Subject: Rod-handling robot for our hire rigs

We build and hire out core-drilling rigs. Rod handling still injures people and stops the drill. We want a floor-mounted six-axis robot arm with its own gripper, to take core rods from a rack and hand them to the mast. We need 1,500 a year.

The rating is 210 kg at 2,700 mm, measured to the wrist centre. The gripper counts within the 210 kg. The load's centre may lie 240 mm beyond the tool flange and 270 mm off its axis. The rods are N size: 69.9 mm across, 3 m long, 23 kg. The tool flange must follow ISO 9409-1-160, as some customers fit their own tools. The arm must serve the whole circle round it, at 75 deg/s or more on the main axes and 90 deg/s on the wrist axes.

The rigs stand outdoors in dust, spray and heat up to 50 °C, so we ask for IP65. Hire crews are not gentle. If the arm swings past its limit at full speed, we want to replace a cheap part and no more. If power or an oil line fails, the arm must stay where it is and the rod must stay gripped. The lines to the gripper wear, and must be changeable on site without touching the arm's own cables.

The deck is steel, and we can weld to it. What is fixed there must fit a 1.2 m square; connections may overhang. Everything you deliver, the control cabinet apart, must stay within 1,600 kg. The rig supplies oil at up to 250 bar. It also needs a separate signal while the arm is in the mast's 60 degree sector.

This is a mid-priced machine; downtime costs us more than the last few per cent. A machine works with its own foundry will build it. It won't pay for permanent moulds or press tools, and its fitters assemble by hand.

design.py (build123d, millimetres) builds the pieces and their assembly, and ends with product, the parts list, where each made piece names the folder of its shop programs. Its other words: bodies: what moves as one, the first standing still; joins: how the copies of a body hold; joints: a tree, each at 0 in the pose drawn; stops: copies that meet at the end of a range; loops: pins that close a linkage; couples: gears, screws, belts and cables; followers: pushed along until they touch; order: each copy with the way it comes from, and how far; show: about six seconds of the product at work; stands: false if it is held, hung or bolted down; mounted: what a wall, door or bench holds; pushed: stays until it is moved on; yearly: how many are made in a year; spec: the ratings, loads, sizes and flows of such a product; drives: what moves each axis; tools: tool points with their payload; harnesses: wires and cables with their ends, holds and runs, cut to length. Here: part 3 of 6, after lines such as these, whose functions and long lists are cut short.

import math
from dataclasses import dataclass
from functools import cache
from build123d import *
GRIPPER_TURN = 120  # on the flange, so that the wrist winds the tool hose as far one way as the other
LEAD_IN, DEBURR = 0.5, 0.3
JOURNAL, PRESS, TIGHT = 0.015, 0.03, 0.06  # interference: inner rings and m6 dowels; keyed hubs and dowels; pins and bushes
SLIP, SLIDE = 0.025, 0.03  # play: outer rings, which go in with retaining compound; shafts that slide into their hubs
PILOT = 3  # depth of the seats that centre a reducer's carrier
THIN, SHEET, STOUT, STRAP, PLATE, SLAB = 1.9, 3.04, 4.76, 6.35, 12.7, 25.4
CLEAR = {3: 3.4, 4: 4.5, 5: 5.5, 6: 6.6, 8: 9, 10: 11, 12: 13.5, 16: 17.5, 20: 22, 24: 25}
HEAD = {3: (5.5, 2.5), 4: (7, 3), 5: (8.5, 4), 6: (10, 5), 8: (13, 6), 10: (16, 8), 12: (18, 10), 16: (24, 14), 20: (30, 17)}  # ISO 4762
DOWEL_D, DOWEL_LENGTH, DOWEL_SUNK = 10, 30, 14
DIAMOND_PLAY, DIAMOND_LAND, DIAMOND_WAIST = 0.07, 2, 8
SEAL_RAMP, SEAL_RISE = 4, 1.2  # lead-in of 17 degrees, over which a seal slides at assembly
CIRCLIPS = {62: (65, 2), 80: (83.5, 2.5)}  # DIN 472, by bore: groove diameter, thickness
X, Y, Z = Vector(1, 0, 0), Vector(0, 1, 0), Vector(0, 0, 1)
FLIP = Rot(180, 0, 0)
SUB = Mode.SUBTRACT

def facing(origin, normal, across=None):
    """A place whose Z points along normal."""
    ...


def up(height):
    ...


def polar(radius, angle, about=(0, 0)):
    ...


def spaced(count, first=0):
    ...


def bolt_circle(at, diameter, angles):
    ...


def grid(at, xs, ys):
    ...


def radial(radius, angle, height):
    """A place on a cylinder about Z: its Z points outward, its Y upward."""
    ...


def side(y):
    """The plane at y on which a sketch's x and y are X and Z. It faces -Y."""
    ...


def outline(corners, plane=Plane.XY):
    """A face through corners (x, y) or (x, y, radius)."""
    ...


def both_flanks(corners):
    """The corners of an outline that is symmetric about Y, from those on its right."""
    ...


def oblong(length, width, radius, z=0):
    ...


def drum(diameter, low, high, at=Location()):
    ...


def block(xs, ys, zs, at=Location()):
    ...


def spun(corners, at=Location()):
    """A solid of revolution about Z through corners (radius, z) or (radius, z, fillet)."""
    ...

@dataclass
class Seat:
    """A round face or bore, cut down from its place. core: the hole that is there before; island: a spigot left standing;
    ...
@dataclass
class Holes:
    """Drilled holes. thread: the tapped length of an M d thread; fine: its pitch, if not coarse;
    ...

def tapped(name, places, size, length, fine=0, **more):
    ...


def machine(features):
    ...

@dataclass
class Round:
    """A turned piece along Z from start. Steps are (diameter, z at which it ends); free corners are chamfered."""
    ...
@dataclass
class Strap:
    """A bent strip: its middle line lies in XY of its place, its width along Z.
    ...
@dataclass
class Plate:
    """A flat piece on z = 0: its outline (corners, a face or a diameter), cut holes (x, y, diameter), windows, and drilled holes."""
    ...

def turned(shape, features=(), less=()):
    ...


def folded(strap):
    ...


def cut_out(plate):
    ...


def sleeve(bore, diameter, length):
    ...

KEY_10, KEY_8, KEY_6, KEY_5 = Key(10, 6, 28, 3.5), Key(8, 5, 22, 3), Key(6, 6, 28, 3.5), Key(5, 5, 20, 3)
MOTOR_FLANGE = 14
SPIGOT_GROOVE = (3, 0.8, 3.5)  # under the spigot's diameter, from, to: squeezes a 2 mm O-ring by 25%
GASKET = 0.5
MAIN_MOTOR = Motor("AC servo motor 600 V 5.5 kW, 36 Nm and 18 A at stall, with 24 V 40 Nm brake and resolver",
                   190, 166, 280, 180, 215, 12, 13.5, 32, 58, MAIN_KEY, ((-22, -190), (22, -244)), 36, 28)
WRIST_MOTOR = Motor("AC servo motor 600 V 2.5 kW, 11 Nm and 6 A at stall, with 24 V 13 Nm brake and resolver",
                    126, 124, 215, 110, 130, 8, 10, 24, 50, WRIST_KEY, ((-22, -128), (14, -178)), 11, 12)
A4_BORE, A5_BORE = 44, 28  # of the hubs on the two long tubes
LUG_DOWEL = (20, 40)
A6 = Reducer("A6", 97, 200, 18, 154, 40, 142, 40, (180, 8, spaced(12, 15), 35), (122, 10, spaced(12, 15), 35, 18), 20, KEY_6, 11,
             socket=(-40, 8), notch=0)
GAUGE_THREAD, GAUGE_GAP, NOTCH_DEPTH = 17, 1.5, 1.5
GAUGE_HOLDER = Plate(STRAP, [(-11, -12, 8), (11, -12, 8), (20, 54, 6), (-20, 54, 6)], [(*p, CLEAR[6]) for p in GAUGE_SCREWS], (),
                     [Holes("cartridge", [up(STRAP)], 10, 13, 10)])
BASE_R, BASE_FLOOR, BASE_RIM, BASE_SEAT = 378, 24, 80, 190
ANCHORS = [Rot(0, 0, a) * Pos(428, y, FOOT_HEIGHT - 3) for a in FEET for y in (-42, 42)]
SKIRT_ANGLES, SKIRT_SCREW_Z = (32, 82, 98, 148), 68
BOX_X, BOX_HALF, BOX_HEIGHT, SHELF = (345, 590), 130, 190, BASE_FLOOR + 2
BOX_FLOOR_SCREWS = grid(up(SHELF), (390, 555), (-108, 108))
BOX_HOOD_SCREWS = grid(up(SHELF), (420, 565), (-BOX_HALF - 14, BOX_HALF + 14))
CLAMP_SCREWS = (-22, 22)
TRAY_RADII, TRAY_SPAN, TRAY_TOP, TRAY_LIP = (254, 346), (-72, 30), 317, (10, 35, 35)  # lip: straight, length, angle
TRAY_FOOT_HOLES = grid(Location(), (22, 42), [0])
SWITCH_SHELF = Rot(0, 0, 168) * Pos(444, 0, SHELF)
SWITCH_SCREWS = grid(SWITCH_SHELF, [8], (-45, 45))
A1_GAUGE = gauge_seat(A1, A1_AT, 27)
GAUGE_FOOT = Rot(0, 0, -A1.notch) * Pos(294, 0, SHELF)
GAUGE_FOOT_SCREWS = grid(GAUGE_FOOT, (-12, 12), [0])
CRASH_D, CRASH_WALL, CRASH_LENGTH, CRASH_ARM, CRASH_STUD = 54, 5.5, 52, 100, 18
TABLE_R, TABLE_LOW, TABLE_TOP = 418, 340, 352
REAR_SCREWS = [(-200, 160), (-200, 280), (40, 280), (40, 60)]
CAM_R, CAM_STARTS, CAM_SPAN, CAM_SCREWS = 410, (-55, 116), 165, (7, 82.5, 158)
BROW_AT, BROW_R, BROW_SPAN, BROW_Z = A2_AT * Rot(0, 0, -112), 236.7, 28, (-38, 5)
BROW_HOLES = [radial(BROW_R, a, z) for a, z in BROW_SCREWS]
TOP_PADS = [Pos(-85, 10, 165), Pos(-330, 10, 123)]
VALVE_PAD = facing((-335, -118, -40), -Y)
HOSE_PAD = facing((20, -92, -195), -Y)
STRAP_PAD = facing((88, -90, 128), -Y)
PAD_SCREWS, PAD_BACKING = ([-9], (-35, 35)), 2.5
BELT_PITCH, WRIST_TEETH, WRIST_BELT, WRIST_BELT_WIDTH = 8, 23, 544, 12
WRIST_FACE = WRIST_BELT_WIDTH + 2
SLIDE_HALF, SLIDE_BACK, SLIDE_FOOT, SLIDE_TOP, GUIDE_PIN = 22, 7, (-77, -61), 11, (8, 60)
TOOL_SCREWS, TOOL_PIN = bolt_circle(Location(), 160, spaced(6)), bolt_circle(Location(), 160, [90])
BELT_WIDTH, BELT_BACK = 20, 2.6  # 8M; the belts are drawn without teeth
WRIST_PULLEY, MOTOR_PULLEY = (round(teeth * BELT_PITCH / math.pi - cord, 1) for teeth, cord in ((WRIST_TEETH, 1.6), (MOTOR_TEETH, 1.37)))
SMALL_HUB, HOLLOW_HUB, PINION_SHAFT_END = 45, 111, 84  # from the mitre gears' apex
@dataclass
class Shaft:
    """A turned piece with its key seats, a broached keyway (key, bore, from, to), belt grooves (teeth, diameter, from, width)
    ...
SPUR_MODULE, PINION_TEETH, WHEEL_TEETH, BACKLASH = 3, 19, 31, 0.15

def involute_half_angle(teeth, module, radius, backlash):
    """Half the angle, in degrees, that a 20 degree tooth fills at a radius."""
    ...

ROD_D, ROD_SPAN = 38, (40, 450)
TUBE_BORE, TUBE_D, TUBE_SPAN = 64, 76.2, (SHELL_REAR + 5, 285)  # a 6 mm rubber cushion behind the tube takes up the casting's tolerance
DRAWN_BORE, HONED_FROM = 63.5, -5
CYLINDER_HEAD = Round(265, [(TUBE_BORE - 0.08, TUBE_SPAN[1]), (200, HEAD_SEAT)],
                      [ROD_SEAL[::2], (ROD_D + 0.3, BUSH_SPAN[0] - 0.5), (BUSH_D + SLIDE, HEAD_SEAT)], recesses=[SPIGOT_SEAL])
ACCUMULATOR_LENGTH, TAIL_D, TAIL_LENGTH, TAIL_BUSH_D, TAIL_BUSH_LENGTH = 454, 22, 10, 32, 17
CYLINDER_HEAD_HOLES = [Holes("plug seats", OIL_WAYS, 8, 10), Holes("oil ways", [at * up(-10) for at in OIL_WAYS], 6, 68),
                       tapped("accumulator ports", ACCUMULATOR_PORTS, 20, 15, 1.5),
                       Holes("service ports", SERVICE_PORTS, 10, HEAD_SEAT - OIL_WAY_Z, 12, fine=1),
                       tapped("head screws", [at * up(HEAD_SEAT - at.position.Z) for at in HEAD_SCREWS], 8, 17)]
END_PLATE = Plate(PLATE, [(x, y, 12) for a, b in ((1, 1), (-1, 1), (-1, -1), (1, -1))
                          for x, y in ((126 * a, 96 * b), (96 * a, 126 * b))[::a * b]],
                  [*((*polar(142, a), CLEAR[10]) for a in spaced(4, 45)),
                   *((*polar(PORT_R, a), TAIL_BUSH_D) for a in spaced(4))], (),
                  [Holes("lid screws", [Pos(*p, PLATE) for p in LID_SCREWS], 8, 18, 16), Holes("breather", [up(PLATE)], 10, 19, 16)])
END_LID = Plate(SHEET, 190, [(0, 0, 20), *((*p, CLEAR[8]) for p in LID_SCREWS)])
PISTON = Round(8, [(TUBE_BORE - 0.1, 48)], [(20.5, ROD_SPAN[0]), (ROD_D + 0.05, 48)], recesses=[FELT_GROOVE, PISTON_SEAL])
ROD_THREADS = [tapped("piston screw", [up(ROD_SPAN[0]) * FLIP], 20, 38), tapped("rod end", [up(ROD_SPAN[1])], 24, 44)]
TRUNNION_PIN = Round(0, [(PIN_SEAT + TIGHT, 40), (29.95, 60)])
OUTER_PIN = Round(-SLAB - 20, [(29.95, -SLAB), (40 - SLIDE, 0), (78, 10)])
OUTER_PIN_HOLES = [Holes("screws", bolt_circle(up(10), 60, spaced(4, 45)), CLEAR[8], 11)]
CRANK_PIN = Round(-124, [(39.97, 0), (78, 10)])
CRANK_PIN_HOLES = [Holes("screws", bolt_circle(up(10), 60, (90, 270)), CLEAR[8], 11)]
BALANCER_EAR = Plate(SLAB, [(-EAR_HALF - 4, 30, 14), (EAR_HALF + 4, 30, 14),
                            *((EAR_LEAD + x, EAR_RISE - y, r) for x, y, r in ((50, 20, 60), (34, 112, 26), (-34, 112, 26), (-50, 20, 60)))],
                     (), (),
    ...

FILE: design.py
def seal_ramp(diameter, end, way):
    """What a seal's lead-in takes off the end of a bore (way 1) or of a rod (-1)."""
    r = diameter / 2
    return spun([(r + way * SEAL_RISE, end), (r - way * SEAL_RISE, end), (r - way * SEAL_RISE, end - 2 * SEAL_RAMP)])


@cache
def make_balancer_rod():
    with BuildPart() as rod:
        with BuildSketch(Plane.XY.offset(ROD_SPAN[0])):
            Circle(ROD_D / 2)
        extrude(amount=ROD_SPAN[1] - ROD_SPAN[0])
        add(seal_ramp(ROD_D, ROD_SPAN[1], -1), mode=SUB)
        machine(ROD_THREADS)
    return rod.part


@cache
def make_balancer_tube():
    return turned(Round(TUBE_SPAN[0], [(TUBE_D, TUBE_SPAN[1])], [(DRAWN_BORE, HONED_FROM), (TUBE_BORE, TUBE_SPAN[1])], DEBURR),
                  less=[seal_ramp(TUBE_BORE, TUBE_SPAN[1], 1)])


@cache
def make_cylinder_head():
    return turned(CYLINDER_HEAD, CYLINDER_HEAD_HOLES)


@cache
def make_piston():
    return turned(PISTON)


@cache
def make_end_plate():
    return cut_out(END_PLATE)


@cache
def make_end_lid():
    return cut_out(END_LID)


@cache
def make_trunnion_pin():
    return turned(TRUNNION_PIN)


@cache
def make_outer_pin():
    return turned(OUTER_PIN, OUTER_PIN_HOLES)


@cache
def make_crank_pin():
    return turned(CRANK_PIN, CRANK_PIN_HOLES)


@cache
def make_balancer_ear():
    return cut_out(BALANCER_EAR)


# ================================================================ covers and brackets
SKIRT_Z, SKIRT_SPAN, SKIRT_R = (57, 287), 179, BASE_R + 0.1
SKIRT_NOTCH = (21, SHELF + BOX_HEIGHT + 3)  # half angle and top of the opening for the connector box
SKIRT_HOLES = [way * a for a in SKIRT_ANGLES[:2] for way in (1, -1)]


def base_cover(notched):
    with BuildPart() as cover:
        revolve(Rot(0, 0, -SKIRT_SPAN / 2) * outline([(SKIRT_R, SKIRT_Z[0]), (SKIRT_R + THIN, SKIRT_Z[0]), (SKIRT_R + THIN, SKIRT_Z[1]),
                                                      (SKIRT_R, SKIRT_Z[1])], Plane.XZ), Axis.Z, SKIRT_SPAN)
        add([drum(CLEAR[6], -2, 4, radial(SKIRT_R, a, SKIRT_SCREW_Z)) for a in SKIRT_HOLES], mode=SUB)
        if notched:
            half, top = SKIRT_NOTCH
            revolve(Rot(0, 0, -half) * outline([(370, 0), (390, 0), (390, top), (370, top)], Plane.XZ), Axis.Z, 2 * half, mode=SUB)
    return cover.part


@cache
def make_front_base_cover():
    return base_cover(False)


@cache
def make_rear_base_cover():
    return base_cover(True)


@cache
def make_brow_strip():
    with BuildPart() as strip:
        revolve(Rot(0, 0, -BROW_SPAN / 2) * outline([(BROW_R, BROW_Z[0]), (BROW_R + THIN, BROW_Z[0]), (BROW_R + THIN, BROW_Z[1]),
                                                     (BROW_R, BROW_Z[1])], Plane.XZ), Axis.Z, BROW_SPAN)
        add([drum(CLEAR[6], -2, 4, at) for at in BROW_HOLES], mode=SUB)
    return strip.part


CAM_HALF, CAM_HEIGHT = 8, 46
# The cam tells the rig that the arm is in the mast's sector, 70 to 130 degrees from the middle. Three screws hold it under the band,
# and its ramps rise at 14 degrees
TRIP_MIDDLE, TRIP_SPAN, TRIP_RAMP, TRIP_LIFT = 123, 60, 3, 3.5  # its middle, from the band's start
TRIP_AT = Rot(0, 0, CAM_STARTS[0] + TRIP_MIDDLE) * up(TABLE_LOW - CAM_HEIGHT - STRAP)
TRIP_SCREWS = bolt_circle(Location(), 2 * CAM_R - 2, (-27, 0, 27))
CAM_SECTION = [(-CAM_HALF, CAM_HEIGHT / 2), (-CAM_HALF, -CAM_HEIGHT / 2), (CAM_HALF, -CAM_HEIGHT / 2),
               *(p for z in (-15, -5, 5, 15) for p in ((CAM_HALF, z - 3), (5, z - 3), (5, z + 3), (CAM_HALF, z + 3))),
               (CAM_HALF, CAM_HEIGHT / 2)]
CAM_FIXINGS = [Holes("fixing screws", bolt_circle(up(CAM_HEIGHT / 2), 2 * CAM_R, CAM_SCREWS), CLEAR[6], CAM_HEIGHT + 1),
               tapped("cam screws", [Rot(0, 0, TRIP_MIDDLE) * at * up(-CAM_HEIGHT / 2) * FLIP for at in TRIP_SCREWS], 6, 13)]


def trip_outline():
    back, crest, half, end = CAM_R - 12, CAM_R + CAM_HALF + TRIP_LIFT, TRIP_SPAN / 2, TRIP_SPAN / 2 + TRIP_RAMP
    with BuildSketch() as cam:
        with BuildLine():
            ThreePointArc([polar(back, a) for a in (-end, 0, end)])
            ThreePointArc([polar(crest, a) for a in (-half, 0, half)])
            for way in (1, -1):
                Polyline(polar(back, way * end), polar(CAM_R + CAM_HALF - 2, way * end), polar(crest, way * half))
        make_face()
    return cam.sketch.face()


TRIP_CAM = Plate(STRAP, trip_outline(), [(at.position.X, at.position.Y, CLEAR[6]) for at in TRIP_SCREWS])


@cache
def make_trip_cam():
    return cut_out(TRIP_CAM)


@cache
def make_cam_band():
    with BuildPart() as band:
        revolve(outline([(CAM_R + r, z) for r, z in CAM_SECTION], Plane.XZ), Axis.Z, CAM_SPAN)
        machine(CAM_FIXINGS)
    return band.part


# The mounting plate is welded to the platform on site
MOUNTING_PLATE = Plate(SLAB, 1020, [(0, 0, 660)], (),
                       [Holes("anchor threads", [at * up(SLAB - at.position.Z) for at in ANCHORS], 24, SLAB + 12, SLAB + 7)])
REAR_COVER = Plate(THIN, [(-70, 14, 60), (52, 14, 5), (52, 304, 12), (-212, 296, 12), (-212, 144, 60), (-190, 40, 20)],
                   [(*p, CLEAR[6]) for p in REAR_SCREWS])
ELBOW_CAP = Plate(THIN, 284, [(*polar(128, a), CLEAR[6]) for a in spaced(4, 45)])
BOARD_SIZE, BOARD_HOLES, STANDOFF = (100, 170, 1.6), [(x, y) for x in (-44, 44) for y in (-79, 0, 79)], 12
BOARD_AT = Pos(470, 0, SHELF + STANDOFF)
PANEL = facing((BOX_X[1], 0, SHELF), X)
# The board has a sealed box of its own, away from the oil couplings; the glands earth the cables' screens
CASE_SIZE, CASE_WALL, CASE_LID, GLAND_Z, GLAND_LENGTH = (116, 206, 86), 3, 6, 72, 22
CASE_AT = BOARD_AT * up(-STANDOFF)
CASE_SCREWS = grid(up(CASE_SIZE[2]), (-51, 51), (-96, 96))
RESOLVER_GLANDS = [facing((-CASE_SIZE[0] / 2, 26 * (k - 3), GLAND_Z), -X) for k in range(6)]
DATA_GLAND = facing((CASE_SIZE[0] / 2, 68, GLAND_Z), X)

MOTOR_INLET, HOSE_INLETS = PANEL * Pos(0, 135), grid(PANEL, [-95], (112, 152))
DATA_INLETS = [PANEL * Pos(DATA_GLAND.position.Y, GLAND_Z), PANEL * Pos(95, 150)]
INLET_HOLES, INLET_WINDOW = grid(Location(), (-65, 65), (-16, 16)), (108, 35)  # bulkhead housing of size 24 B
INLET_SCREWS = [MOTOR_INLET * at for at in INLET_HOLES]
# The 600 V contacts lie in a sealed case too: a gasket on each side of the panel, and a gland round the motor cables. The hood keeps
# spray and knocks off both cases; what the oil couplings weep drains through the base
INLET_CASE, INLET_FLANGE, INLET_GASKET, INLET_GLAND = (116, 74, 55), 5, 1, 63
HOOD_EAVE = 8
CONNECTOR_PANEL = Strap(Location(side(0)), THIN, 2 * BOX_HALF - 4,
                        [(BOX_X[0] + 25, SHELF + THIN / 2), (BOX_X[1] - THIN / 2, SHELF + THIN / 2),
                         (BOX_X[1] - THIN / 2, SHELF + BOX_HEIGHT - 3)],
                        [*((p, CLEAR[6]) for p in BOX_FLOOR_SCREWS), *((p, CLEAR[4]) for p in INLET_SCREWS),
                         *((p, 20.5) for p in DATA_INLETS + HOSE_INLETS)],
                        [(MOTOR_INLET, *INLET_WINDOW)])
BOX_HOOD = Strap(facing(((sum(BOX_X) + HOOD_EAVE) / 2, 0, SHELF), X), THIN, BOX_X[1] + HOOD_EAVE - BOX_X[0],
                 [(-BOX_HALF - 26, THIN / 2), (-BOX_HALF, THIN / 2), (-BOX_HALF, BOX_HEIGHT), (BOX_HALF, BOX_HEIGHT), (BOX_HALF, THIN / 2),
                  (BOX_HALF + 26, THIN / 2)],
                 [(p, 7.5) for p in BOX_HOOD_SCREWS])
SWITCH_BACK, PLUNGER_LENGTH = -21, 8.8
SWITCH_AT = SWITCH_SHELF * facing((SWITCH_BACK + STOUT, 0, 224), X)
PLUNGER_AT = Pos(0, 41)
SWITCH_FIXINGS = grid(SWITCH_AT * up(-STOUT) * FLIP, (-28, 28), [0])
# The wide holes in its foot let the plunger be set 1 off the band
SWITCH_BRACKET = Strap(SWITCH_SHELF * Location(side(0)), STOUT, 146,
                       [(24, STOUT / 2), (SWITCH_BACK + STOUT / 2, STOUT / 2), (SWITCH_BACK + STOUT / 2, 306), (12, 306)],
                       [*((p, 7.5) for p in SWITCH_SCREWS), *((p, CLEAR[6]) for p in SWITCH_FIXINGS), (SWITCH_AT * PLUNGER_AT, 12)])
BRACKET_GAUGE = GAUGE_FOOT.inverse() * A1_GAUGE
GAUGE_BRACKET = Strap(GAUGE_FOOT * Location(side(0)), STOUT, 36,
                      [(24, STOUT / 2), *((BRACKET_GAUGE.position.X - STOUT / 2, z) for z in (STOUT / 2, BRACKET_GAUGE.position.Z + 14))],
                      [*((p, CLEAR[6]) for p in GAUGE_FOOT_SCREWS), (A1_GAUGE, 10.3)])
TRAY_POST = Strap(Location(side(0)), STOUT, 24, [(54, STOUT / 2), (0, STOUT / 2), (0, TRAY_TOP - SHEET - BASE_FLOOR)],
                  [(at, CLEAR[6]) for at in TRAY_FOOT_HOLES])
TRAY_ENDS = [Rot(0, 0, a) * Pos(sum(TRAY_RADII) / 2, 0) * Rot(0, 0, turn) for a, turn in zip(TRAY_SPAN, (-90, 90))]
TRAY_RAMP = Strap(Location(side(0)), SHEET, TRAY_RADII[1] - TRAY_RADII[0],
                  [(0, SHEET / 2), (TRAY_LIP[0], SHEET / 2), polar(TRAY_LIP[1], -TRAY_LIP[2], (TRAY_LIP[0], SHEET / 2))], [])
HOSE_D, HOSE_Y, HOLDER_RISE, HOLDER_AXIS, HOLDER_TILT = 76, -40, 55, 68, 9
HOLDER_FOOT = Pos(0, HOSE_Y - TOP_PADS[0].position.Y, HOLDER_RISE)
HOLDER_BRACKET = Strap(facing((0, 0, 0), X), STOUT, 76,
                       [(20, STOUT / 2), (-25, STOUT / 2), (-25, HOLDER_RISE - STOUT / 2), (-70, HOLDER_RISE - STOUT / 2)],
                       [(p, CLEAR[8]) for at in (Location(), HOLDER_FOOT) for p in grid(at, (-25, 25), [0])])
HOSE_ARM_Z = -228
HOSE_ANGLE = Strap(facing((HOSE_PAD.position.X, 0, 0), X), STRAP, 116,
                   [(HOSE_PAD.position.Y - STRAP / 2, -160), (HOSE_PAD.position.Y - STRAP / 2, HOSE_ARM_Z - STRAP / 2),
                    (-170, HOSE_ARM_Z - STRAP / 2)],
                   [(p, CLEAR[8]) for p in grid(HOSE_PAD, (-40, 40), [0])])
HOSE_CLAMP_AT = facing((-128, -215, HOSE_ARM_Z), -Z, (1, -0.3, 0))
HOSE_ARM = Plate(STRAP, [(66, -128, 6), (-26, -128, 6), (-165, -186, 10), (-165, -232, 10), (-92, -252, 10), (66, -160, 6)], (), (),
                 [Holes("clamp screws", [Pos(*tuple(p.position)[:2], STRAP) for p in grid(HOSE_CLAMP_AT, CLAMP_SCREWS, [0])], 6, 11, 9)])
BRACKET_AT = facing(STRAP_PAD.position, X - Z, Y)
CABLE_BRACKET = Strap(BRACKET_AT, STOUT, 30, [(-STOUT / 2, 14), (-STOUT / 2, -20), (-104, -20)],
                      [(STRAP_PAD, CLEAR[8]), *((BRACKET_AT * facing((x, -20, 0), Y), 8) for x in (-70, -94))])
VALVE_X = -285
ARM_VALVE_AT = facing((VALVE_X - STRAP, -215, 28), -X)
REGULATOR_AT = facing((VALVE_X - STRAP, -226, -40), -X)
ARM_VALVE_SCREWS = grid(ARM_VALVE_AT * up(-STRAP) * FLIP, [0], (-22, 22))
COUPLER_AT = facing((VALVE_X - STRAP, -165, -120), -X)
VALVE_PLATE = Strap(up(-22), STRAP, 286, [(-365, VALVE_PAD.position.Y - STRAP / 2), (VALVE_X - STRAP / 2, VALVE_PAD.position.Y - STRAP / 2),
                                          (VALVE_X - STRAP / 2, -246)],
                    [(p, CLEAR[8]) for p in (*grid(VALVE_PAD, [0], (-40, 40)), *ARM_VALVE_SCREWS, REGULATOR_AT, COUPLER_AT)])


@cache
def make_mounting_plate():
    return cut_out(MOUNTING_PLATE)


@cache
def make_rear_cover():
    return cut_out(REAR_COVER)


@cache
def make_elbow_cap():
    return cut_out(ELBOW_CAP)


@cache
def make_hose_arm():
    return cut_out(HOSE_ARM)


@cache
def make_connector_panel():
    return folded(CONNECTOR_PANEL)


@cache
def make_box_hood():
    return folded(BOX_HOOD)


@cache
def make_switch_bracket():
    return folded(SWITCH_BRACKET)


@cache
def make_gauge_bracket():
    return folded(GAUGE_BRACKET)


@cache
def make_tray_post():
    return folded(TRAY_POST)


@cache
def make_loop_tray():
    (inner, outer), (first, last) = TRAY_RADII, TRAY_SPAN
    with BuildPart() as tray:
        revolve(Rot(0, 0, first) * outline([(inner, 0), (outer, 0), (outer, SHEET), (inner, SHEET)], Plane.XZ), Axis.Z, last - first)
        for at in TRAY_ENDS:
            extrude(at * TRAY_RAMP.at * TRAY_RAMP.section(), TRAY_RAMP.width / 2, both=True)
    return tray.part


@cache
def make_gauge_holder():
    return cut_out(GAUGE_HOLDER)


@cache
def make_holder_bracket():
    return folded(HOLDER_BRACKET)


@cache
def make_cable_bracket():
    return folded(CABLE_BRACKET)


@cache
def make_hose_angle():
    return folded(HOSE_ANGLE)


@cache
def make_valve_plate():
    return folded(VALVE_PLATE)


@cache
def make_resolver_board():
    """Resolver converter"""
    with BuildPart() as board:
        with BuildSketch():
            Rectangle(*BOARD_SIZE[:2])
            with Locations(BOARD_HOLES):
                Circle(1.6, mode=SUB)
        extrude(amount=BOARD_SIZE[2])
    return board.part


# ================================================================ rod gripper: Z out of the flange, Y along the rod
ADAPTER_HEIGHT, FRAME_HALF = 20, 170
FRAME_TOP = ADAPTER_HEIGHT + PLATE
BEAM_AT, BEAM_D, BEAM_WALL, BEAM_HALF = (15, 205), 88.9, 3, 470
FORK_PLACES = (-445, -315, 315 + PLATE, 445 + PLATE)
JAW_PIVOT, JAW_LENGTH, JAW_OPEN, JAW_TRAVEL, JAW_HUB = (-85, 262), 145, -11, 57, 30
# The ram's 4.7 kN bends the shaft with 380 N m, or 130 MPa; the lever's pin lies along its arm, in the shaft's neutral plane
JAW_BORE, JAW_BUSH_D = 31.75, 38.1
JAW_SHAFT_D = JAW_BORE - 0.06
LEVER_LENGTH, LEVER_ANGLE, RAM_PIVOT = 66, -116, (-142, 62)
ADAPTER = Round(-6, [(99.9, 0), (215, ADAPTER_HEIGHT), (79.6, ADAPTER_HEIGHT + 6)], [(50, ADAPTER_HEIGHT + 6)])
GRIPPER_PIN = Rot(0, 0, -GRIPPER_TURN) * TOOL_PIN[0]
ADAPTER_HOLES = [Holes("tool screws", [p * up(ADAPTER_HEIGHT) for p in TOOL_SCREWS], CLEAR[10], ADAPTER_HEIGHT + 1),
                 Holes("locating pin", [GRIPPER_PIN * up(ADAPTER_HEIGHT)], 10 - PRESS, ADAPTER_HEIGHT + 3, ream=True)]
TOP_PLATE = Plate(PLATE, [(x, y, 12) for x, y in ((-302, -180), (150, -180), (150, -290), (210, -290), (210, -150), (186, -110), (186, 180),
                                                  (-190, 180),
                                                   (-190, -80), (-302, -122))],
                  [(0, 0, 80), *((p.position.X, p.position.Y, CLEAR[10]) for p in TOOL_SCREWS)],
                  [[(112, -135, 10), (136, -135, 10), (136, 135, 10), (112, 135, 10)]])
SIDE_PLATE = Plate(PLATE, [(176, FRAME_TOP), (176, 100, 20), (218, 150, 30), (192, 246, 40), (110, 274, 30), (-40, 270, 20), (-85, 306, 30),
                           (-180, 255, 20), (-180, FRAME_TOP)],
                   [(*BEAM_AT, BEAM_D + 0.3), (115, 230, 22)], [[(60, 75, 14), (140, 75, 14), (160, 170, 14), (95, 170, 14)]],
                   [Seat("bush seat", Pos(*JAW_PIVOT, PLATE), JAW_BUSH_D, PLATE + 0.5, above=0, fit=True)])
GRIP_CLAMP_AT = facing((-268, -150, ADAPTER_HEIGHT), -Z, X)
REAR_PLATE = Plate(STRAP, [(way * (FRAME_HALF - PLATE), z) for way, z in ((-1, 66), (1, 66), (1, 240), (-1, 240))],
                   [(0, z, 30) for z in (102, 176)])
# A magnet on each inner fork holds the rod (226 N) in the seats while the jaws are open; each outer fork carries a rod sensor,
# whose face stands 1 back from the seat
AMPLIFIER_SPOT, SEAT_SPOTS = (-29, 130), ((40, 291), (20, 291))
ROD_FORK = Plate(PLATE, [(74, 50, 3), (92, 54, 3), (92, 125, 40), (62, 166, 14), (80, 205, 60), (54, 256, 20), (58, 292, 14),
                         (112, 318, 36), (108, 378, 3), (94, 378, 3),
                         (94, 312, 37), (16, 312, 37), (16, 394, 4), (-2, 392, 4), (-8, 310, 50), (-2, 266, 20), (-52, 215, 60),
                         (-30, 164, 14), (-42, 130, 30), (-36, 70, 3),
                         (-20, 70, 3), (-20, 144, 42), (70, 144, 42)], [(*BEAM_AT, BEAM_D + 0.3)], (),
                 [Holes("unit screws and cable tie", [Pos(*p, PLATE) for p in (AMPLIFIER_SPOT, *SEAT_SPOTS)], CLEAR[8], PLATE + 1)])
BEAM_CAP = Plate(STRAP, 108, [(0, 0, 6)])
JAW_PIN, LEVER_PIN = (Holes("cross pin", [radial(JAW_HUB, a, PLATE / 2)], 8, 2 * JAW_HUB + 3, ream=True) for a in (0, -90))
SHAFT_BORE = Seat("shaft bore", up(PLATE), JAW_BORE, PLATE + 0.5, above=0, fit=True)
JAW_EYE, JAW_SCREWS = (-46, 14, 16), ((-61, -14), (-29, -14), (-29, 28), (-61, 40))
JAW = Plate(PLATE, [(-72, -JAW_HUB, 12), (JAW_HUB, -JAW_HUB, 12), (JAW_HUB, 30, 20), (-6, 80, 40), (15, JAW_LENGTH - 8, 10),
                    (12, JAW_LENGTH + 15, 10), (-36, JAW_LENGTH + 15, 16), (-80, 80, 40)],
            [JAW_EYE, (-44, 72, 22)], (), [SHAFT_BORE, JAW_PIN, Holes("roller stud", [Pos(0, JAW_LENGTH, PLATE)], 12, 20, 17),
                                           Holes("wear plate screws", [Pos(*p, PLATE) for p in JAW_SCREWS], 6, 18, 16)])
JAW_PLATE = Plate(SHEET, [(-70, -24, 8), (-20, -24, 8), (-20, 36, 8), (-70, 54, 8)], [JAW_EYE, *((*p, CLEAR[6]) for p in JAW_SCREWS)])
JAW_LEVER = Plate(PLATE, [(-JAW_HUB, -JAW_HUB, 12), (JAW_HUB, -JAW_HUB, 12), (JAW_HUB, 14, 20), (13, 38, 20), (12, LEVER_LENGTH + 12, 10),
                          (-12, LEVER_LENGTH + 12, 10), (-13, 38, 20), (-JAW_HUB, 14, 20)],
                  (), (), [SHAFT_BORE, LEVER_PIN, Holes("pin hole", [Pos(0, LEVER_LENGTH, PLATE)], 10 - PRESS, PLATE + 3, ream=True)])
RAM_LUG = Plate(PLATE, [(-20, FRAME_TOP - RAM_PIVOT[1]), (20, FRAME_TOP - RAM_PIVOT[1]), (12, 12, 10), (-12, 12, 10)], (), (),
                [Holes("pin hole", [up(PLATE)], 10 - PRESS, PLATE + 3, ream=True)])
JAW_Y = FRAME_HALF + 2.6
JAW_SHAFT_HALF = JAW_Y + PLATE + 4
JAW_SHAFT_HOLES = [Holes("cross pins",
                         [radial(JAW_SHAFT_D / 2, a, z) for a, z in ((0, JAW_Y + PLATE / 2), (JAW_OPEN - LEVER_ANGLE - 90, 0),
                                                                     (0, -JAW_Y - PLATE / 2))], 8 - PRESS, JAW_SHAFT_D + 3, ream=True)]
BOOM_AT, BOOM_SPAN, BOOM_HALF, BOOM_HEIGHT, SHOE_FLOOR = Pos(180, 0, FRAME_TOP), (-625, -185), 30, 44, 56
BOOM_SCREWS = grid(BOOM_AT * up(SHEET), [0], (-270, -210))
SCANNER_AT = BOOM_AT * Pos(0, -460, SHEET)
SCANNER_SCREWS = grid(SCANNER_AT * up(-SHEET) * FLIP, [0], (-35, 35))
TOP_PLATE.drilled = [Holes(name, [Pos(p.position.X, p.position.Y, PLATE) for p in places], size, 18, 16)
                     for name, places, size in (("boom screws", BOOM_SCREWS, 8),
                                                ("clamp screws", grid(GRIP_CLAMP_AT, CLAMP_SCREWS, [0]), 6))]
TOP_PLATE.drilled.append(Holes("locating pin", [GRIPPER_PIN * up(PLATE)], 10, PLATE + 3, ream=True))
SENSOR_BOOM = Strap(BOOM_AT * Location(side(sum(BOOM_SPAN) / 2)), SHEET, BOOM_SPAN[1] - BOOM_SPAN[0],
                    [(-BOOM_HALF, BOOM_HEIGHT), (-BOOM_HALF, SHEET / 2), (BOOM_HALF, SHEET / 2), (BOOM_HALF, BOOM_HEIGHT)],
                    [*((p, CLEAR[8]) for p in BOOM_SCREWS + SCANNER_SCREWS),
                     *((BOOM_AT * facing((x, y, 27), X), 14) for x in (-BOOM_HALF, BOOM_HALF)
                       for y in range(BOOM_SPAN[0] + 55, BOOM_SPAN[1], 30))])
TIP_SENSOR_AT = BOOM_AT * Pos(0, -680, SHOE_FLOOR + SHEET / 2)
SENSOR_SHOE = Strap(BOOM_AT * Location(side(-655)), SHEET, 140,
                    [(way * (BOOM_HALF + SHEET), z) for way, z in ((-1, -8), (-1, SHOE_FLOOR), (1, SHOE_FLOOR), (1, -8))],
                    [(TIP_SENSOR_AT, CLEAR[8])])
GUSSET_PLACES = [BOOM_AT * facing((x - SHEET / 2, BOOM_SPAN[0], SHOE_FLOOR - SHEET / 2), X) for x in (-14, 14)]
SHOE_GUSSET = Plate(SHEET, [(0, 0), (-98, 0), (-98, -8), (-8, -SHOE_FLOOR), (0, -SHOE_FLOOR)])
SENSOR_BOX_AT, SENSOR_BOX_HOLES = facing((102, -FRAME_HALF, 62), -Y), ((-25, -7, 8), (25, -7, 8))
GRIP_VALVES = [facing((x, -FRAME_HALF, z), -Y) for x, z in ((-15, 62), (-105, 135))]
SIDE_SCREWS = [*(p for at in GRIP_VALVES for p in grid(at, (-40, 40), [0])), *(SENSOR_BOX_AT * Pos(x, y) for x, y, _ in SENSOR_BOX_HOLES)]
SIDE_PLATE.holes += [(p.position.X, p.position.Z, CLEAR[8]) for p in SIDE_SCREWS]


@cache
def make_adapter():
    return turned(ADAPTER, ADAPTER_HOLES)


@cache
def make_rear_plate():
    return cut_out(REAR_PLATE)


@cache
def make_beam():
    with BuildPart() as beam:
        with BuildSketch():
            Circle(BEAM_D / 2)
            Circle(BEAM_D / 2 - BEAM_WALL, mode=SUB)
        extrude(amount=BEAM_HALF, both=True)
    return beam.part


@cache
def make_jaw_shaft():
    with BuildPart() as shaft:
        Cylinder(JAW_SHAFT_D / 2, 2 * JAW_SHAFT_HALF)
        machine(JAW_SHAFT_HOLES)
    return shaft.part


@cache
def make_top_plate():
    return cut_out(TOP_PLATE)


@cache
def make_side_plate():
    return cut_out(SIDE_PLATE)


@cache
def make_rod_fork():
    return cut_out(ROD_FORK)


@cache
def make_beam_cap():
    return cut_out(BEAM_CAP)


@cache
def make_jaw():
    return cut_out(JAW)


@cache
def make_jaw_plate():
    return cut_out(JAW_PLATE)


@cache
def make_jaw_lever():
    return cut_out(JAW_LEVER)


@cache
def make_ram_lug():
    return cut_out(RAM_LUG)


@cache
def make_sensor_boom():
    return folded(SENSOR_BOOM)


@cache
def make_sensor_shoe():
    return folded(SENSOR_SHOE)


@cache
def make_shoe_gusset():
    return cut_out(SHOE_GUSSET)


# ================================================================ bought parts
@cache
def make_screw(size, length):
    head, key = HEAD[size]
    with BuildPart() as screw:
        revolve(outline([(0, -length), (size / 2 - 0.5, -length), (size / 2, 0.5 - length), (size / 2, 0), (head / 2, 0),
                         (head / 2, 0.9 * size),
                         (head / 2 - 0.1 * size, size), (0, size)], Plane.XZ), Axis.Z)
        with BuildSketch(Plane.XY.offset(size)):
            RegularPolygon(key / 2, 6, major_radius=False)
        extrude(amount=-0.55 * size, mode=SUB)
    return screw.part


@cache
def make_set_screw(size, length):
    with BuildPart() as screw:
        add(drum(size, -length, 0))
        with BuildSketch():
            RegularPolygon(size / 4, 6, major_radius=False)
        extrude(amount=-size / 2, mode=SUB)
    return screw.part


@cache
def make_nut(size, flats, height):
    with BuildPart() as nut:
        with BuildSketch():
            RegularPolygon(flats / 2, 6, major_radius=False)
            Circle(size / 2, mode=SUB)
        extrude(amount=height)
    return nut.part


@cache
def make_plug_screw(size, length, flats, height):
    with BuildPart() as plug:
        with BuildSketch():
            RegularPolygon(flats / 2, 6, major_radius=False)
        extrude(amount=6)
        add([drum(size, -length, 0), drum(flats - 3, 0, height)])
    return plug.part


@cache
def make_anchor_bolt():
    with BuildPart() as bolt:
        with BuildSketch():
            RegularPolygon(18, 6, major_radius=False)
        extrude(amount=15)
        add(drum(24, -80, 0))
    return bolt.part


@cache
def make_pin(diameter, length):
    return turned(Round(0, [(diameter, length)]))


@cache
def make_diamond_dowel():
    """Its shank is round; its head bears only on two lands, which face along Y."""
    r, land = DOWEL_D / 2, DIAMOND_LAND / 2
    with BuildPart() as dowel:
        revolve(Round(0, [(DOWEL_D + JOURNAL, DOWEL_SUNK), (DOWEL_D - DIAMOND_PLAY, DOWEL_LENGTH)]).section(), Axis.Z)
        with BuildSketch(Plane.XY.offset(DOWEL_SUNK)):
            Circle(DOWEL_D)
            add(outline(both_flanks([(land, -r), (DIAMOND_WAIST / 2, 0), (land, r)])), mode=SUB)
        extrude(amount=DOWEL_LENGTH, mode=SUB)
    return dowel.part


@cache
def make_sleeve(bore, diameter, length):
    return sleeve(bore, diameter, length)


@cache
def make_o_ring(bore, cord):
    with BuildPart() as ring:
        Torus((bore + cord) / 2, cord / 2)
    return ring.part


@cache
def make_circlip(bore):
    groove, thickness = CIRCLIPS[bore]
    with BuildPart() as clip:
        with BuildSketch():
            Circle(groove / 2)
            Circle(0.45 * bore, mode=SUB)
            with Locations([polar(0.44 * bore, a) for a in (-20, 20)]):
                Circle(0.045 * bore)
                Circle(1.25, mode=SUB)
            add(outline([(0, 0), polar(bore, -13), polar(bore, 13)]), mode=SUB)
        extrude(amount=thickness)
    return clip.part


@cache
def make_sealing_cap(bore, height):
    return turned(Round(0, [(bore + 0.08, height)], [(bore - 6, height - 2), (0, height)]))


SHAFT_SEALS = {"Shaft seal": (40, 55, 10), "Cross shaft seal": (30, 55, 7), "Lay shaft seal": (30, 62, 7), "Gear hub seal": (45, 75, 8),
               "Pinion shaft seal": (28, 37, 6)}


@cache
def make_lip_seal(shaft, bore, width):
    """Its lip and its open side lie toward z = 0."""
    lip, rim = shaft / 2 - 0.05, bore / 2 + 0.05
    with BuildPart() as seal:
        revolve(outline([(lip + 0.6, 0), (lip + 1.6, 0), (lip + 1.8, width - 2), (rim - 1.5, width - 2), (rim - 1.5, 0), (rim - 0.4, 0),
                         (rim, 1), (rim, width - 1), (rim - 0.4, width), (lip + 0.6, width), (lip, 3), (lip, 1)], Plane.XZ), Axis.Z)
    return seal.part


@cache
def make_dipstick():
    with BuildPart() as dipstick:
        add([make_plug_screw(16, 12, 21, 16), drum(4, -62, 0)])
    return dipstick.part


@cache
def make_pressure_gauge():
    with BuildPart() as gauge:
        revolve(Round(-10, [(10, 0), (17, 36), (42, 58)], [(0, 56), (37, 58)]).section(), Axis.Z)
        with BuildSketch(Plane.XY.offset(28)):
            RegularPolygon(9.5, 6, major_radius=False)
        extrude(amount=8)
    return gauge.part


@cache
def make_link_plug():
    return turned(Round(0, [(52.08, 8)], (), DEBURR, [(48, 1, 3), (48, 4, 6)]))


@cache
def make_tube_cushion():
    return turned(Round(-6, [(TUBE_D, 0), (DRAWN_BORE, 10)], [(40, 10)]))


@cache
def make_accumulator():
    return turned(Round(-14, [(20, 0), (70, ACCUMULATOR_LENGTH), (TAIL_D, ACCUMULATOR_LENGTH + TAIL_LENGTH), (12, 470)]))


@cache
def make_gauge_cartridge():
    with BuildPart() as cartridge:
        add([make_plug_screw(10, GAUGE_THREAD, 14, 16), drum(3, -GAUGE_THREAD - 0.7, 0)])
    return cartridge.part


@cache
def make_stop_pad():
    with BuildPart() as pad:
        extrude(oblong(32, 84, 4), PAD_BACKING)
        extrude(oblong(32, 54, 4), 5)
        add([drum(CLEAR[6], 0, PAD_BACKING, at) for at in grid(Location(), *PAD_SCREWS)], mode=SUB)
    return pad.part


@cache
def make_crash_buffer():
    with BuildPart() as buffer:
        revolve(Round(-CRASH_STUD, [(12, 0), (CRASH_D, CRASH_LENGTH - 3), (CRASH_D - 6, CRASH_LENGTH)],
                      [(0, 5), (CRASH_D - 2 * CRASH_WALL, CRASH_LENGTH - 9), (6, CRASH_LENGTH)]).section(), Axis.Z)
        with BuildSketch(Plane.XY.offset(CRASH_LENGTH)):
            RegularPolygon(4, 6, major_radius=False)
        extrude(amount=-9, mode=SUB)
    return buffer.part


@cache
def make_jaw_bush():
    return turned(Round(-PLATE, [(JAW_BUSH_D + TIGHT, 0), (48, 2)], [(JAW_BORE + 0.05, 2)], DEBURR))


@cache
def make_blanking_cap(hole, brim):
    """Its ribs are drawn as they lie in the hole; free, they stand 1 further out."""
    r = hole / 2
    ribs = [p for z in (-9, -6, -3) for p in ((r - 2, z), (r, z + 1), (r, z + 2), (r - 2, z + 2))]
    with BuildPart() as cap:
        revolve(outline([(0, 1), (r - 4, 0), (r - 4, -9), *ribs, (r - 2, 0), (brim / 2 + 0.01, 0), (brim / 2 - 3, 3), (0, 5)], Plane.XZ),
                Axis.Z)
    return cap.part


@cache
def make_key(key):
    with BuildPart() as piece:
        with BuildSketch():
            SlotOverall(key.length, key.width)
        extrude(amount=key.height)
    return piece.part


BEARINGS = {"6006": (30, 55, 13), "6206": (30, 62, 16), "3208": (40, 80, 30.2), "6309": (45, 100, 25), "6805": (25, 37, 7),
            "6810": (50, 65, 7), "6913": (65, 90, 13), "6914": (70, 100, 16)}


@cache
def make_bearing_ring(number, outer):
    """One ring of a ball bearing on z = 0; the row of balls is drawn on the inner ring."""
    bore, diameter, width = BEARINGS[number]
    pitch, ball = (bore + diameter) / 4, min((diameter - bore) * 0.15, width * 0.3)
    seat, land, play = (diameter / 2, pitch + ball / 2, 0.03) if outer else (bore / 2, pitch - ball / 2, 0)
    row = [(land, -ball - play), *([] if outer else [(pitch + ball / 2, -ball)]), (pitch + ball + play, -ball / 2)]
    with BuildPart() as ring:
        revolve(outline([(seat, 0), (land, 0), *((r, width / 2 + z) for r, z in row), *((r, width / 2 - z) for r, z in row[::-1]),
                         (land, width), (seat, width)], Plane.XZ), Axis.Z)
    return ring.part


def wrapped(wheels):
    """The face inside a band that runs anticlockwise round wheels (centre, radius)."""
    pairs = list(zip(wheels, wheels[1:] + wheels[:1]))
    normals = [math.degrees(math.atan2(b[1] - a[1], b[0] - a[0]) - math.acos((r - s) / math.dist(a, b))) for (a, r), (b, s) in pairs]
    edges = []
    for k, ((a, r), (b, s)) in enumerate(pairs):
        wrap = (normals[k] - normals[k - 1]) % 360
        edges += [Edge.make_three_point_arc(*(polar(r, normals[k] - wrap * t, a) for t in (1, 0.5, 0))),
                  Edge.make_line(polar(r, normals[k], a), polar(s, normals[k], b))]
    return Face(Wire(edges))


@cache
def make_belt(pulley, width, *centres):
    with BuildPart() as belt:
        for out, mode in ((BELT_BACK, Mode.ADD), (0.02, SUB)):
            extrude(wrapped([(centre, pulley / 2 + out) for centre in ((0, 0), *centres)]), width, dir=Z, mode=mode)
    return belt.part


@cache
def make_belt_tensioner():
    """Pulley, bearings and stud are drawn as one"""
    end = 1 + WRIST_FACE
    with BuildPart() as idler:
        add(Shaft(Round(-SLIDE_BACK, [(8, 0), (20, 1), (WRIST_PULLEY, end)], (), DEBURR), grooves=(WRIST_TEETH, WRIST_PULLEY, 1, WRIST_FACE)).solid())
        with BuildSketch(Plane.XY.offset(end)):
            RegularPolygon(3, 6, major_radius=False)
        extrude(amount=-5, mode=SUB)
        add(drum(32, end - 1, end) - drum(20, end - 1, end), mode=SUB)
    return idler.part


# Module, teeth, face, back, hub, hub's end, bore, key, counterbores (diameter, end), start of a nose
SMALL_BEVEL = (2.5, 20, 11, 29, 30, SMALL_HUB, 15.9, KEY_5)
LARGE_BEVEL = (3, 30, 15, 50, 45 + JOURNAL, 78, A5_BORE, KEY_8, ((37, 50),))
HOLLOW_BEVEL = (*LARGE_BEVEL[:5], HOLLOW_HUB, A5_BORE, KEY_8, ((37 + SLIP, PINION_SHAFT_END), (34.5, PINION_SHAFT_END + 1)), SMALL_HUB - 12)


@cache
def make_mitre_gear(module, teeth, face, back, hub, end, bore, key, counterbores=(), nose=0):
    """A straight mitre gear with its apex at the origin and a tooth on +X."""
    cone = module * teeth / math.sqrt(2)
    share, root = 1 - face / cone, -1.25 * module
    on_cone = lambda distance, height: ((distance + height) / math.sqrt(2), (distance - height) / math.sqrt(2))
    flank = [polar(cone + h * module, involute_half_angle(teeth * math.sqrt(2), module, cone + h * module, BACKLASH))
             for h in (-1.5, -0.8, -0.35, 0, 0.5, 1)]
    profile = [(x - cone, y) for x, y in flank] + [(x - cone, -y) for x, y in flank[::-1]]
    toe, heel = on_cone(share * cone, share * root), on_cone(cone, root)
    with BuildPart() as gear:
        revolve(outline([(bore / 2, toe[1] - 0.5), (toe[0] - 0.55, toe[1] - 0.5), (heel[0] + 0.3, heel[1] + 0.3), (heel[0] - 1, back),
                         (hub / 2 + 3, back),
                         (hub / 2 + 3, back + 3), (hub / 2, back + 3), (hub / 2, end - 1.5), (hub / 2 - 0.5, end), (bore / 2, end)],
                        Plane.XZ), Axis.Z)
        ends = [outline([(h * k, w * k) for h, w in profile], Plane((X + Z).normalized() * cone * k, X - Z, X + Z)) for k in (share, 1)]
        tooth = loft(ends, ruled=True, mode=Mode.PRIVATE)
        with PolarLocations(0, teeth):
            add(tooth)
        add(key.way(bore, 0, end), mode=SUB)
        if nose:
            add(drum(hub, nose, back))
        for diameter, depth in counterbores:
            add(drum(diameter, 0, depth), mode=SUB)
    return gear.part


def motor_flange(motor):
    with BuildSketch() as flange:
        Rectangle(motor.flange, motor.flange)
        Circle(motor.circle / 2 + 1.3 * motor.screw, mode=Mode.INTERSECT)
        with PolarLocations(motor.circle / 2, 4, 45):
            Circle(motor.hole / 2, mode=SUB)
    return flange.sketch


@cache
def make_motor_gasket():
    with BuildPart() as gasket:
        extrude(motor_flange(WRIST_MOTOR), GASKET)
        Hole(WRIST_MOTOR.spigot / 2)
    return gasket.part


@cache
def make_motor_case(motor):
    half, notch, room = motor.body / 2, motor.circle / math.sqrt(8) - motor.screw - 1.5, motor.body / 2 - 16
    back = -motor.length
    with BuildPart() as case:
        extrude(motor_flange(motor), -MOTOR_FLANGE)
        quarter = [(half, 12 - notch), (half, notch - 12), (half - 5, notch), (notch, notch), (notch, half - 5)]
        extrude(outline([polar(math.hypot(*p), math.degrees(math.atan2(p[1], p[0])) + a) for a in spaced(4) for p in quarter]), back + 22)
        with BuildSketch(Plane.XY.offset(back + 22)):
            RegularPolygon(half - 8, 8, major_radius=False, rotation=22.5)
        extrude(amount=-13, taper=12)
        add([drum(36, back, back + 12), drum(motor.spigot - 0.1, 0, 4)])
        add([drum(9, back + 6, back + 12, p) for p in bolt_circle(Location(), motor.body - 44, spaced(4, 45))])
        if motor is MAIN_MOTOR:
            under, low, high = SPIGOT_GROOVE
            add(drum(motor.spigot, low, high) - drum(motor.spigot - under, low, high), mode=SUB)
        bore = motor.shaft / 2 + 14
        add(spun([(0, 5), (bore, 5), (bore, -24), (room, -24), (room, 0.58 * back), (bore, 0.58 * back), (bore, 0.58 * back - 14),
                  (room, 0.58 * back - 14), (room, back + 24), (0, back + 24)]), mode=SUB)
    return case.part


@cache
def make_motor_rotor(motor):
    back, journal, core = -motor.length, motor.shaft + 5.94, 1.2 * (motor.body / 2 - 16) - 1.5
    with BuildPart() as rotor:
        revolve(Round(back + 26, [(16, 0.78 * back), (journal, 0.58 * back + 0.1), (journal + 8, 0.55 * back), (core, -32),
                                  (journal + 8, -14.1),
                                  (journal, 3), (motor.shaft, motor.shaft_length)]).section(), Axis.Z)
        add(motor.key.place(motor.shaft, motor.shaft_length / 2 + 2) * make_key(motor.key))
    return rotor.part


@cache
def make_motor_inside(motor, part):
    back, room = -motor.length, motor.body - 32
    bore, low, high = {"stator": (0.6 * room, 0.56 * back, -28), "brake": (motor.shaft + 6.5, 0.78 * back, 0.58 * back - 14),
                       "resolver": (17, back + 24, back + 42)}[part]
    return turned(Round(low, [(52 if part == "resolver" else room, high)], [(bore, high)]))


SOCKET_HEIGHT, PLUG_FROM, PLUG_LENGTH = 22, 22, 76


@cache
def make_motor_socket():
    with BuildPart() as socket:
        with BuildSketch():
            RectangleRounded(26, 26, 6)
        extrude(amount=36)
        add(drum(23, 0, PLUG_FROM + 12, facing((0, 0, SOCKET_HEIGHT), X)))
    return socket.part


@cache
def make_motor_plug():
    return turned(Round(0, [(28, 22), (25, 54), (27, 66), (20, PLUG_LENGTH)], [(23, 12), (0, PLUG_LENGTH)]))


def reducer_layout(reducer):
    """Carrier radius, bearing section, the input's radius, and the heights of spur gears and cycloid discs."""
    r, length = reducer.carrier / 2, reducer.out + reducer.spigot
    return r, 0.08 * r + 2, reducer.bore / 2 + 7, *(share * length - reducer.spigot for share in (0.17, 0.36, 0.64))


def crank_angles(reducer):
    return spaced(2 if reducer is A6 else 3)


@cache
def make_reducer_case(reducer):
    r, race, hub, _, low, high = reducer_layout(reducer)
    body, flange, top = (reducer.body - reducer.play) / 2, reducer.flange / 2, reducer.out - PILOT - 3
    with BuildPart() as case:
        revolve(outline([(r + 0.5, 2 - reducer.spigot), (hub + 0.2, 2 - reducer.spigot), (hub + 0.2, -reducer.spigot),
                         (body - 1, -reducer.spigot), (body, 1 - reducer.spigot), (body, 0), (flange, 0), (flange, reducer.thick),
                         (body, reducer.thick), (body, top), (r + 0.5, top), (r + 0.5, high), (r - race / 2, high), (r - race / 2, low),
                         (r + 0.5, low)], Plane.XZ), Axis.Z)
        add([drum(CLEAR[reducer.case_bolts[1]], 0, reducer.thick, p) for p in reducer.case_ring(Location())], mode=SUB)
        if reducer.pin is not None:
            add(drum(LUG_DOWEL[0] + SLIDE, 15, reducer.thick, Pos(*polar(reducer.case_bolts[0] / 2, reducer.pin))), mode=SUB)
        if reducer.notch is not None:
            notch = [(flange - NOTCH_DEPTH, 0), (flange, -NOTCH_DEPTH), (flange + NOTCH_DEPTH, 0), (flange, NOTCH_DEPTH)]
            extrude(Rot(0, 0, reducer.notch) * outline(notch), reducer.thick, mode=SUB)
    return case.part


def carrier_thread(reducer):
    return reducer.carrier_bolts[3] - reducer.carrier_bolts[4] + 3


@cache
def make_reducer_carrier(reducer):
    r, race, hub, gears, low, high = reducer_layout(reducer)
    seat, rim, angles = r - race - 0.03, r - reducer.play / 2, crank_angles(reducer)
    with BuildPart() as carrier:
        for face, inner, shoulder in ((gears, low, low - race - 0.03), (reducer.out, high, high + race + 0.03)):
            revolve(outline([(hub + 0.03, face), (rim, face), (rim, shoulder), (seat, shoulder), (seat, inner), (hub + 0.03, inner)],
                            Plane.XZ), Axis.Z)
        add([drum(0.32 * r, low, high, p) for p in bolt_circle(Rot(0, 0, 180 / len(angles)), 1.26 * r, angles)])
        add([drum(0.14 * r, gears, high + 3, p) for p in bolt_circle(Location(), 1.12 * r, angles)], mode=SUB)
        add([drum(reducer.carrier_bolts[1], -carrier_thread(reducer), 0, p) for p in reducer.carrier_ring(Location(), 0)], mode=SUB)
        for at in reducer.dowel_ring(Location()):
            add(drum(DOWEL_D + reducer.dowel_play, -DOWEL_SUNK, 0, at), mode=SUB)
    return carrier.part

@cache
def make_reducer_input(reducer):
    _, _, hub, _, low, high = reducer_layout(reducer)
    end = reducer.out - 2
    span = reducer.socket or (-reducer.spigot, end)
    bore = [(0, span[0])] * (span[0] > -reducer.spigot) + [(reducer.bore, span[1])] + [(0, end)] * (span[1] < end)
    return turned(Round(-reducer.spigot, [(2 * hub, low + 0.1), (2 * hub + 5, high - 0.1), (2 * hub, end)], bore),
                  less=[reducer.key.way(reducer.bore, *span)])


@cache
def make_reducer_crank(reducer):
    r, _, hub, gears, low, high = reducer_layout(reducer)
    return turned(Round(3 - reducer.spigot,
                        [(1.12 * r - 2 * hub - 0.4, gears - 1), (0.14 * r, low), (0.22 * r, high), (0.14 * r, high + 3)]))


@cache
def make_reducer_disc(reducer):
    r, race, hub, _, low, high = reducer_layout(reducer)
    count = len(crank_angles(reducer))
    with BuildPart() as disc:
        with BuildSketch(Plane.XY.offset(low + 0.2)):
            Circle(r - race / 2 - 0.3)
            Circle(hub + 3.5, mode=SUB)
            with PolarLocations(0.56 * r, count):
                Circle(0.11 * r, mode=SUB)
            with PolarLocations(0.63 * r, count, 180 / count):
                Circle(0.16 * r + 2, mode=SUB)
        extrude(amount=(high - low) / 2 - 0.4)
    return disc.part


@cache
def make_reducer_bearing(reducer):
    r, race, *_ = reducer_layout(reducer)
    return sleeve(2 * (r - race), 2 * r + 1, race)


CLAMP_FOOT, COLUMN_CONDUIT, LINK_CONDUIT = 6, 66, 52


def clamp_axis(bore):
    return bore / 2 + 14


@cache
def make_conduit_clamp(bore):
    with BuildPart() as clamp:
        with BuildSketch():
            RectangleRounded(60, 28, 8)
            with Locations([(x, 0) for x in CLAMP_SCREWS]):
                Circle(CLEAR[6] / 2, mode=SUB)
        extrude(amount=CLAMP_FOOT)
        with BuildSketch(Plane.YZ):
            with Locations((0, clamp_axis(bore))):
                Circle(bore / 2 + 8)
                Rectangle(26, bore + 24)
                Circle(bore / 2, mode=SUB)
        extrude(amount=14, both=True)
    return clamp.part


@cache
def make_conduit_band():
    r = COLUMN_CONDUIT / 2
    with BuildPart() as band:
        add([sleeve(COLUMN_CONDUIT - 0.4, COLUMN_CONDUIT + 1.2, 12), drum(10, -14, 14, facing((0, r + 5, 6), X))])
    return band.part


HOLDER_LINE = up(HOLDER_AXIS) * Rot(0, 90 - HOLDER_TILT, 0)


@cache
def make_hose_holder():
    r = HOSE_D / 2
    bell = [(r, 30), (r + 5, 48), (r + 18, 62), (r + 23, 60), (r + 22, 52), (r + 10, 38), (r + 10, 22), (r + 17, 22)]
    with BuildPart() as holder:
        add(block((-36, 36), (-16, 16), (0, 22)))
        add(spun(bell + [(x, -z) for x, z in bell[::-1]], HOLDER_LINE))
        add([block((-r - 36, -r - 12), (-9, 9), (z - 6, z + 6), HOLDER_LINE) for z in (-13, 13)])
        add(spun([(0, -30), *((x, -z) for x, z in bell[:3]), (0, -62)], HOLDER_LINE), mode=SUB)
        add([drum(8, 0, 18, Pos(x, 0)) for x in (-25, 25)], mode=SUB)
    return holder.part


@cache
def make_fitting_block(length, width, height, holes, ports=()):
    """A valve, sensor or switch on z = 0, with tapped holes (x, y, size) below and hose nipples (place, direction)."""
    with BuildPart() as unit:
        with BuildSketch():
            RectangleRounded(length, width, 5)
        extrude(amount=height)
        chamfer(unit.faces().sort_by(Axis.Z)[-1].edges(), 3)
        with BuildSketch(Plane.XY.offset(height)):
            RegularPolygon(min(length, width) / 4, 6)
        extrude(amount=8)
        for origin, way in ports:
            add(drum(19, 0, NIPPLE, facing(origin, way)))
        add([drum(size, 0, 16, Pos(x, y)) for x, y, size in holes], mode=SUB)
    return unit.part


NIPPLE = 40
REGULATOR_PORTS = [facing((0, 40, z), Y) for z in (114, 150)]
ARM_VALVE = (50, 72, 105, ((0, -22, 8), (0, 22, 8)),
             tuple(((14, 36 * way, z), (0, way, 0)) for way, z in ((1, 25), (1, 88), (-1, 25), (-1, 58))))
GRIP_VALVE = (130, 46, 70, ((-40, 0, 8), (40, 0, 8)), tuple(((-65, 0, z), (-1, 0, 0)) for z in (20, 52)))
ROD_MAGNET = (70, 41.6, 50, ((-5, 0, 8), (-25, 0, 8)))
SENSOR_AMPLIFIER = (60, 60, 90, ((22, 0, 8),), (((-34, 0, 40), (-1, 0, 0)),))
ROD_SENSOR = (44, 40, 60, ((-12, 0, 8),))
TIP_SENSOR = (60, 70, 40, ((0, 0, 8),))
SCANNER = (46, 130, 104, ((0, -35, 8), (0, 35, 8)))
RANGE_SWITCH = (84, 72, 46, ((-28, 0, 6), (28, 0, 6)))
SENSOR_BOX = (82, 52, 28, SENSOR_BOX_HOLES, tuple(((x, y, 32), (0, 0, 1)) for x, y in ((-27, -13), (27, -13), (27, 13), (-27, 13), (0, 13))))
SENSOR_COUPLER = (30, 50, 34, ((0, 0, 8),), tuple(((0, 29 * way, 20), (0, way, 0)) for way in (-1, 1)))


@cache
def make_socket_block(length, width, height, holes, sockets):
    """A moulded block on z = 0, with tapped holes below and M12 sockets (mouth, direction) to IEC 61076-2-101."""
    with BuildPart() as unit:
        extrude(oblong(length, width, 5), height)
        add([drum(17, -4, 0, facing(*socket)) for socket in sockets])
        add([*(drum(12, -10, 0, facing(*socket)) for socket in sockets), *(drum(size, 0, 16, Pos(x, y)) for x, y, size in holes)], mode=SUB)
        add([drum(8, -10, 0, facing(*socket)) for socket in sockets])
    return unit.part


@cache
def make_board_case():
    length, width, height = CASE_SIZE
    with BuildPart() as case:
        extrude(oblong(186, 234, 8, THIN), CASE_WALL)
        extrude(oblong(length, width, 7, THIN), height - THIN)
        extrude(oblong(length - 2 * CASE_WALL, width - 2 * CASE_WALL, 4, THIN + CASE_WALL), height, mode=SUB)
        add([*(drum(11, THIN - height, 0, at) for at in CASE_SCREWS), *(drum(6, THIN, STANDOFF, Pos(*p)) for p in BOARD_HOLES)])
        add([*(drum(4, -12, 0, at) for at in CASE_SCREWS), *(drum(3, STANDOFF - 7, STANDOFF, Pos(*p)) for p in BOARD_HOLES),
             *(drum(16, -CASE_WALL, 0, at) for at in (*RESOLVER_GLANDS, DATA_GLAND)),
             *(drum(CLEAR[6], 0, 6, CASE_AT.inverse() * at) for at in BOX_FLOOR_SCREWS)], mode=SUB)
    return case.part


@cache
def make_board_case_lid():
    with BuildPart() as lid:
        extrude(oblong(*CASE_SIZE[:2], 7, CASE_SIZE[2]), CASE_LID)
        fillet(lid.faces().sort_by(Axis.Z)[-1].edges(), 2)
        add([drum(CLEAR[4], 0, CASE_LID, at) for at in CASE_SCREWS], mode=SUB)
    return lid.part


@cache
def make_cable_gland():
    with BuildPart() as gland:
        add(make_plug_screw(16, 6, 19, GLAND_LENGTH))
        Hole(3.45)
    return gland.part


@cache
def make_range_switch():
    with BuildPart() as switch:
        add(make_fitting_block(*RANGE_SWITCH))
        add([block((-16, 16), (30, 58), (0, 30)), drum(24, 30, 62, facing((0, 0, 22), -Y))])
        add([drum(8.06, 0, 10, PLUNGER_AT), drum(11.06, 10, 19, PLUNGER_AT)], mode=SUB)
    return switch.part


@cache
def make_range_plunger():
    with BuildPart() as plunger:
        revolve(outline([(0, -PLUNGER_LENGTH), (4, -PLUNGER_LENGTH, 3.5), (4, 10), (5.5, 10), (5.5, 14), (0, 14)], Plane.XZ), Axis.Z)
    return plunger.part
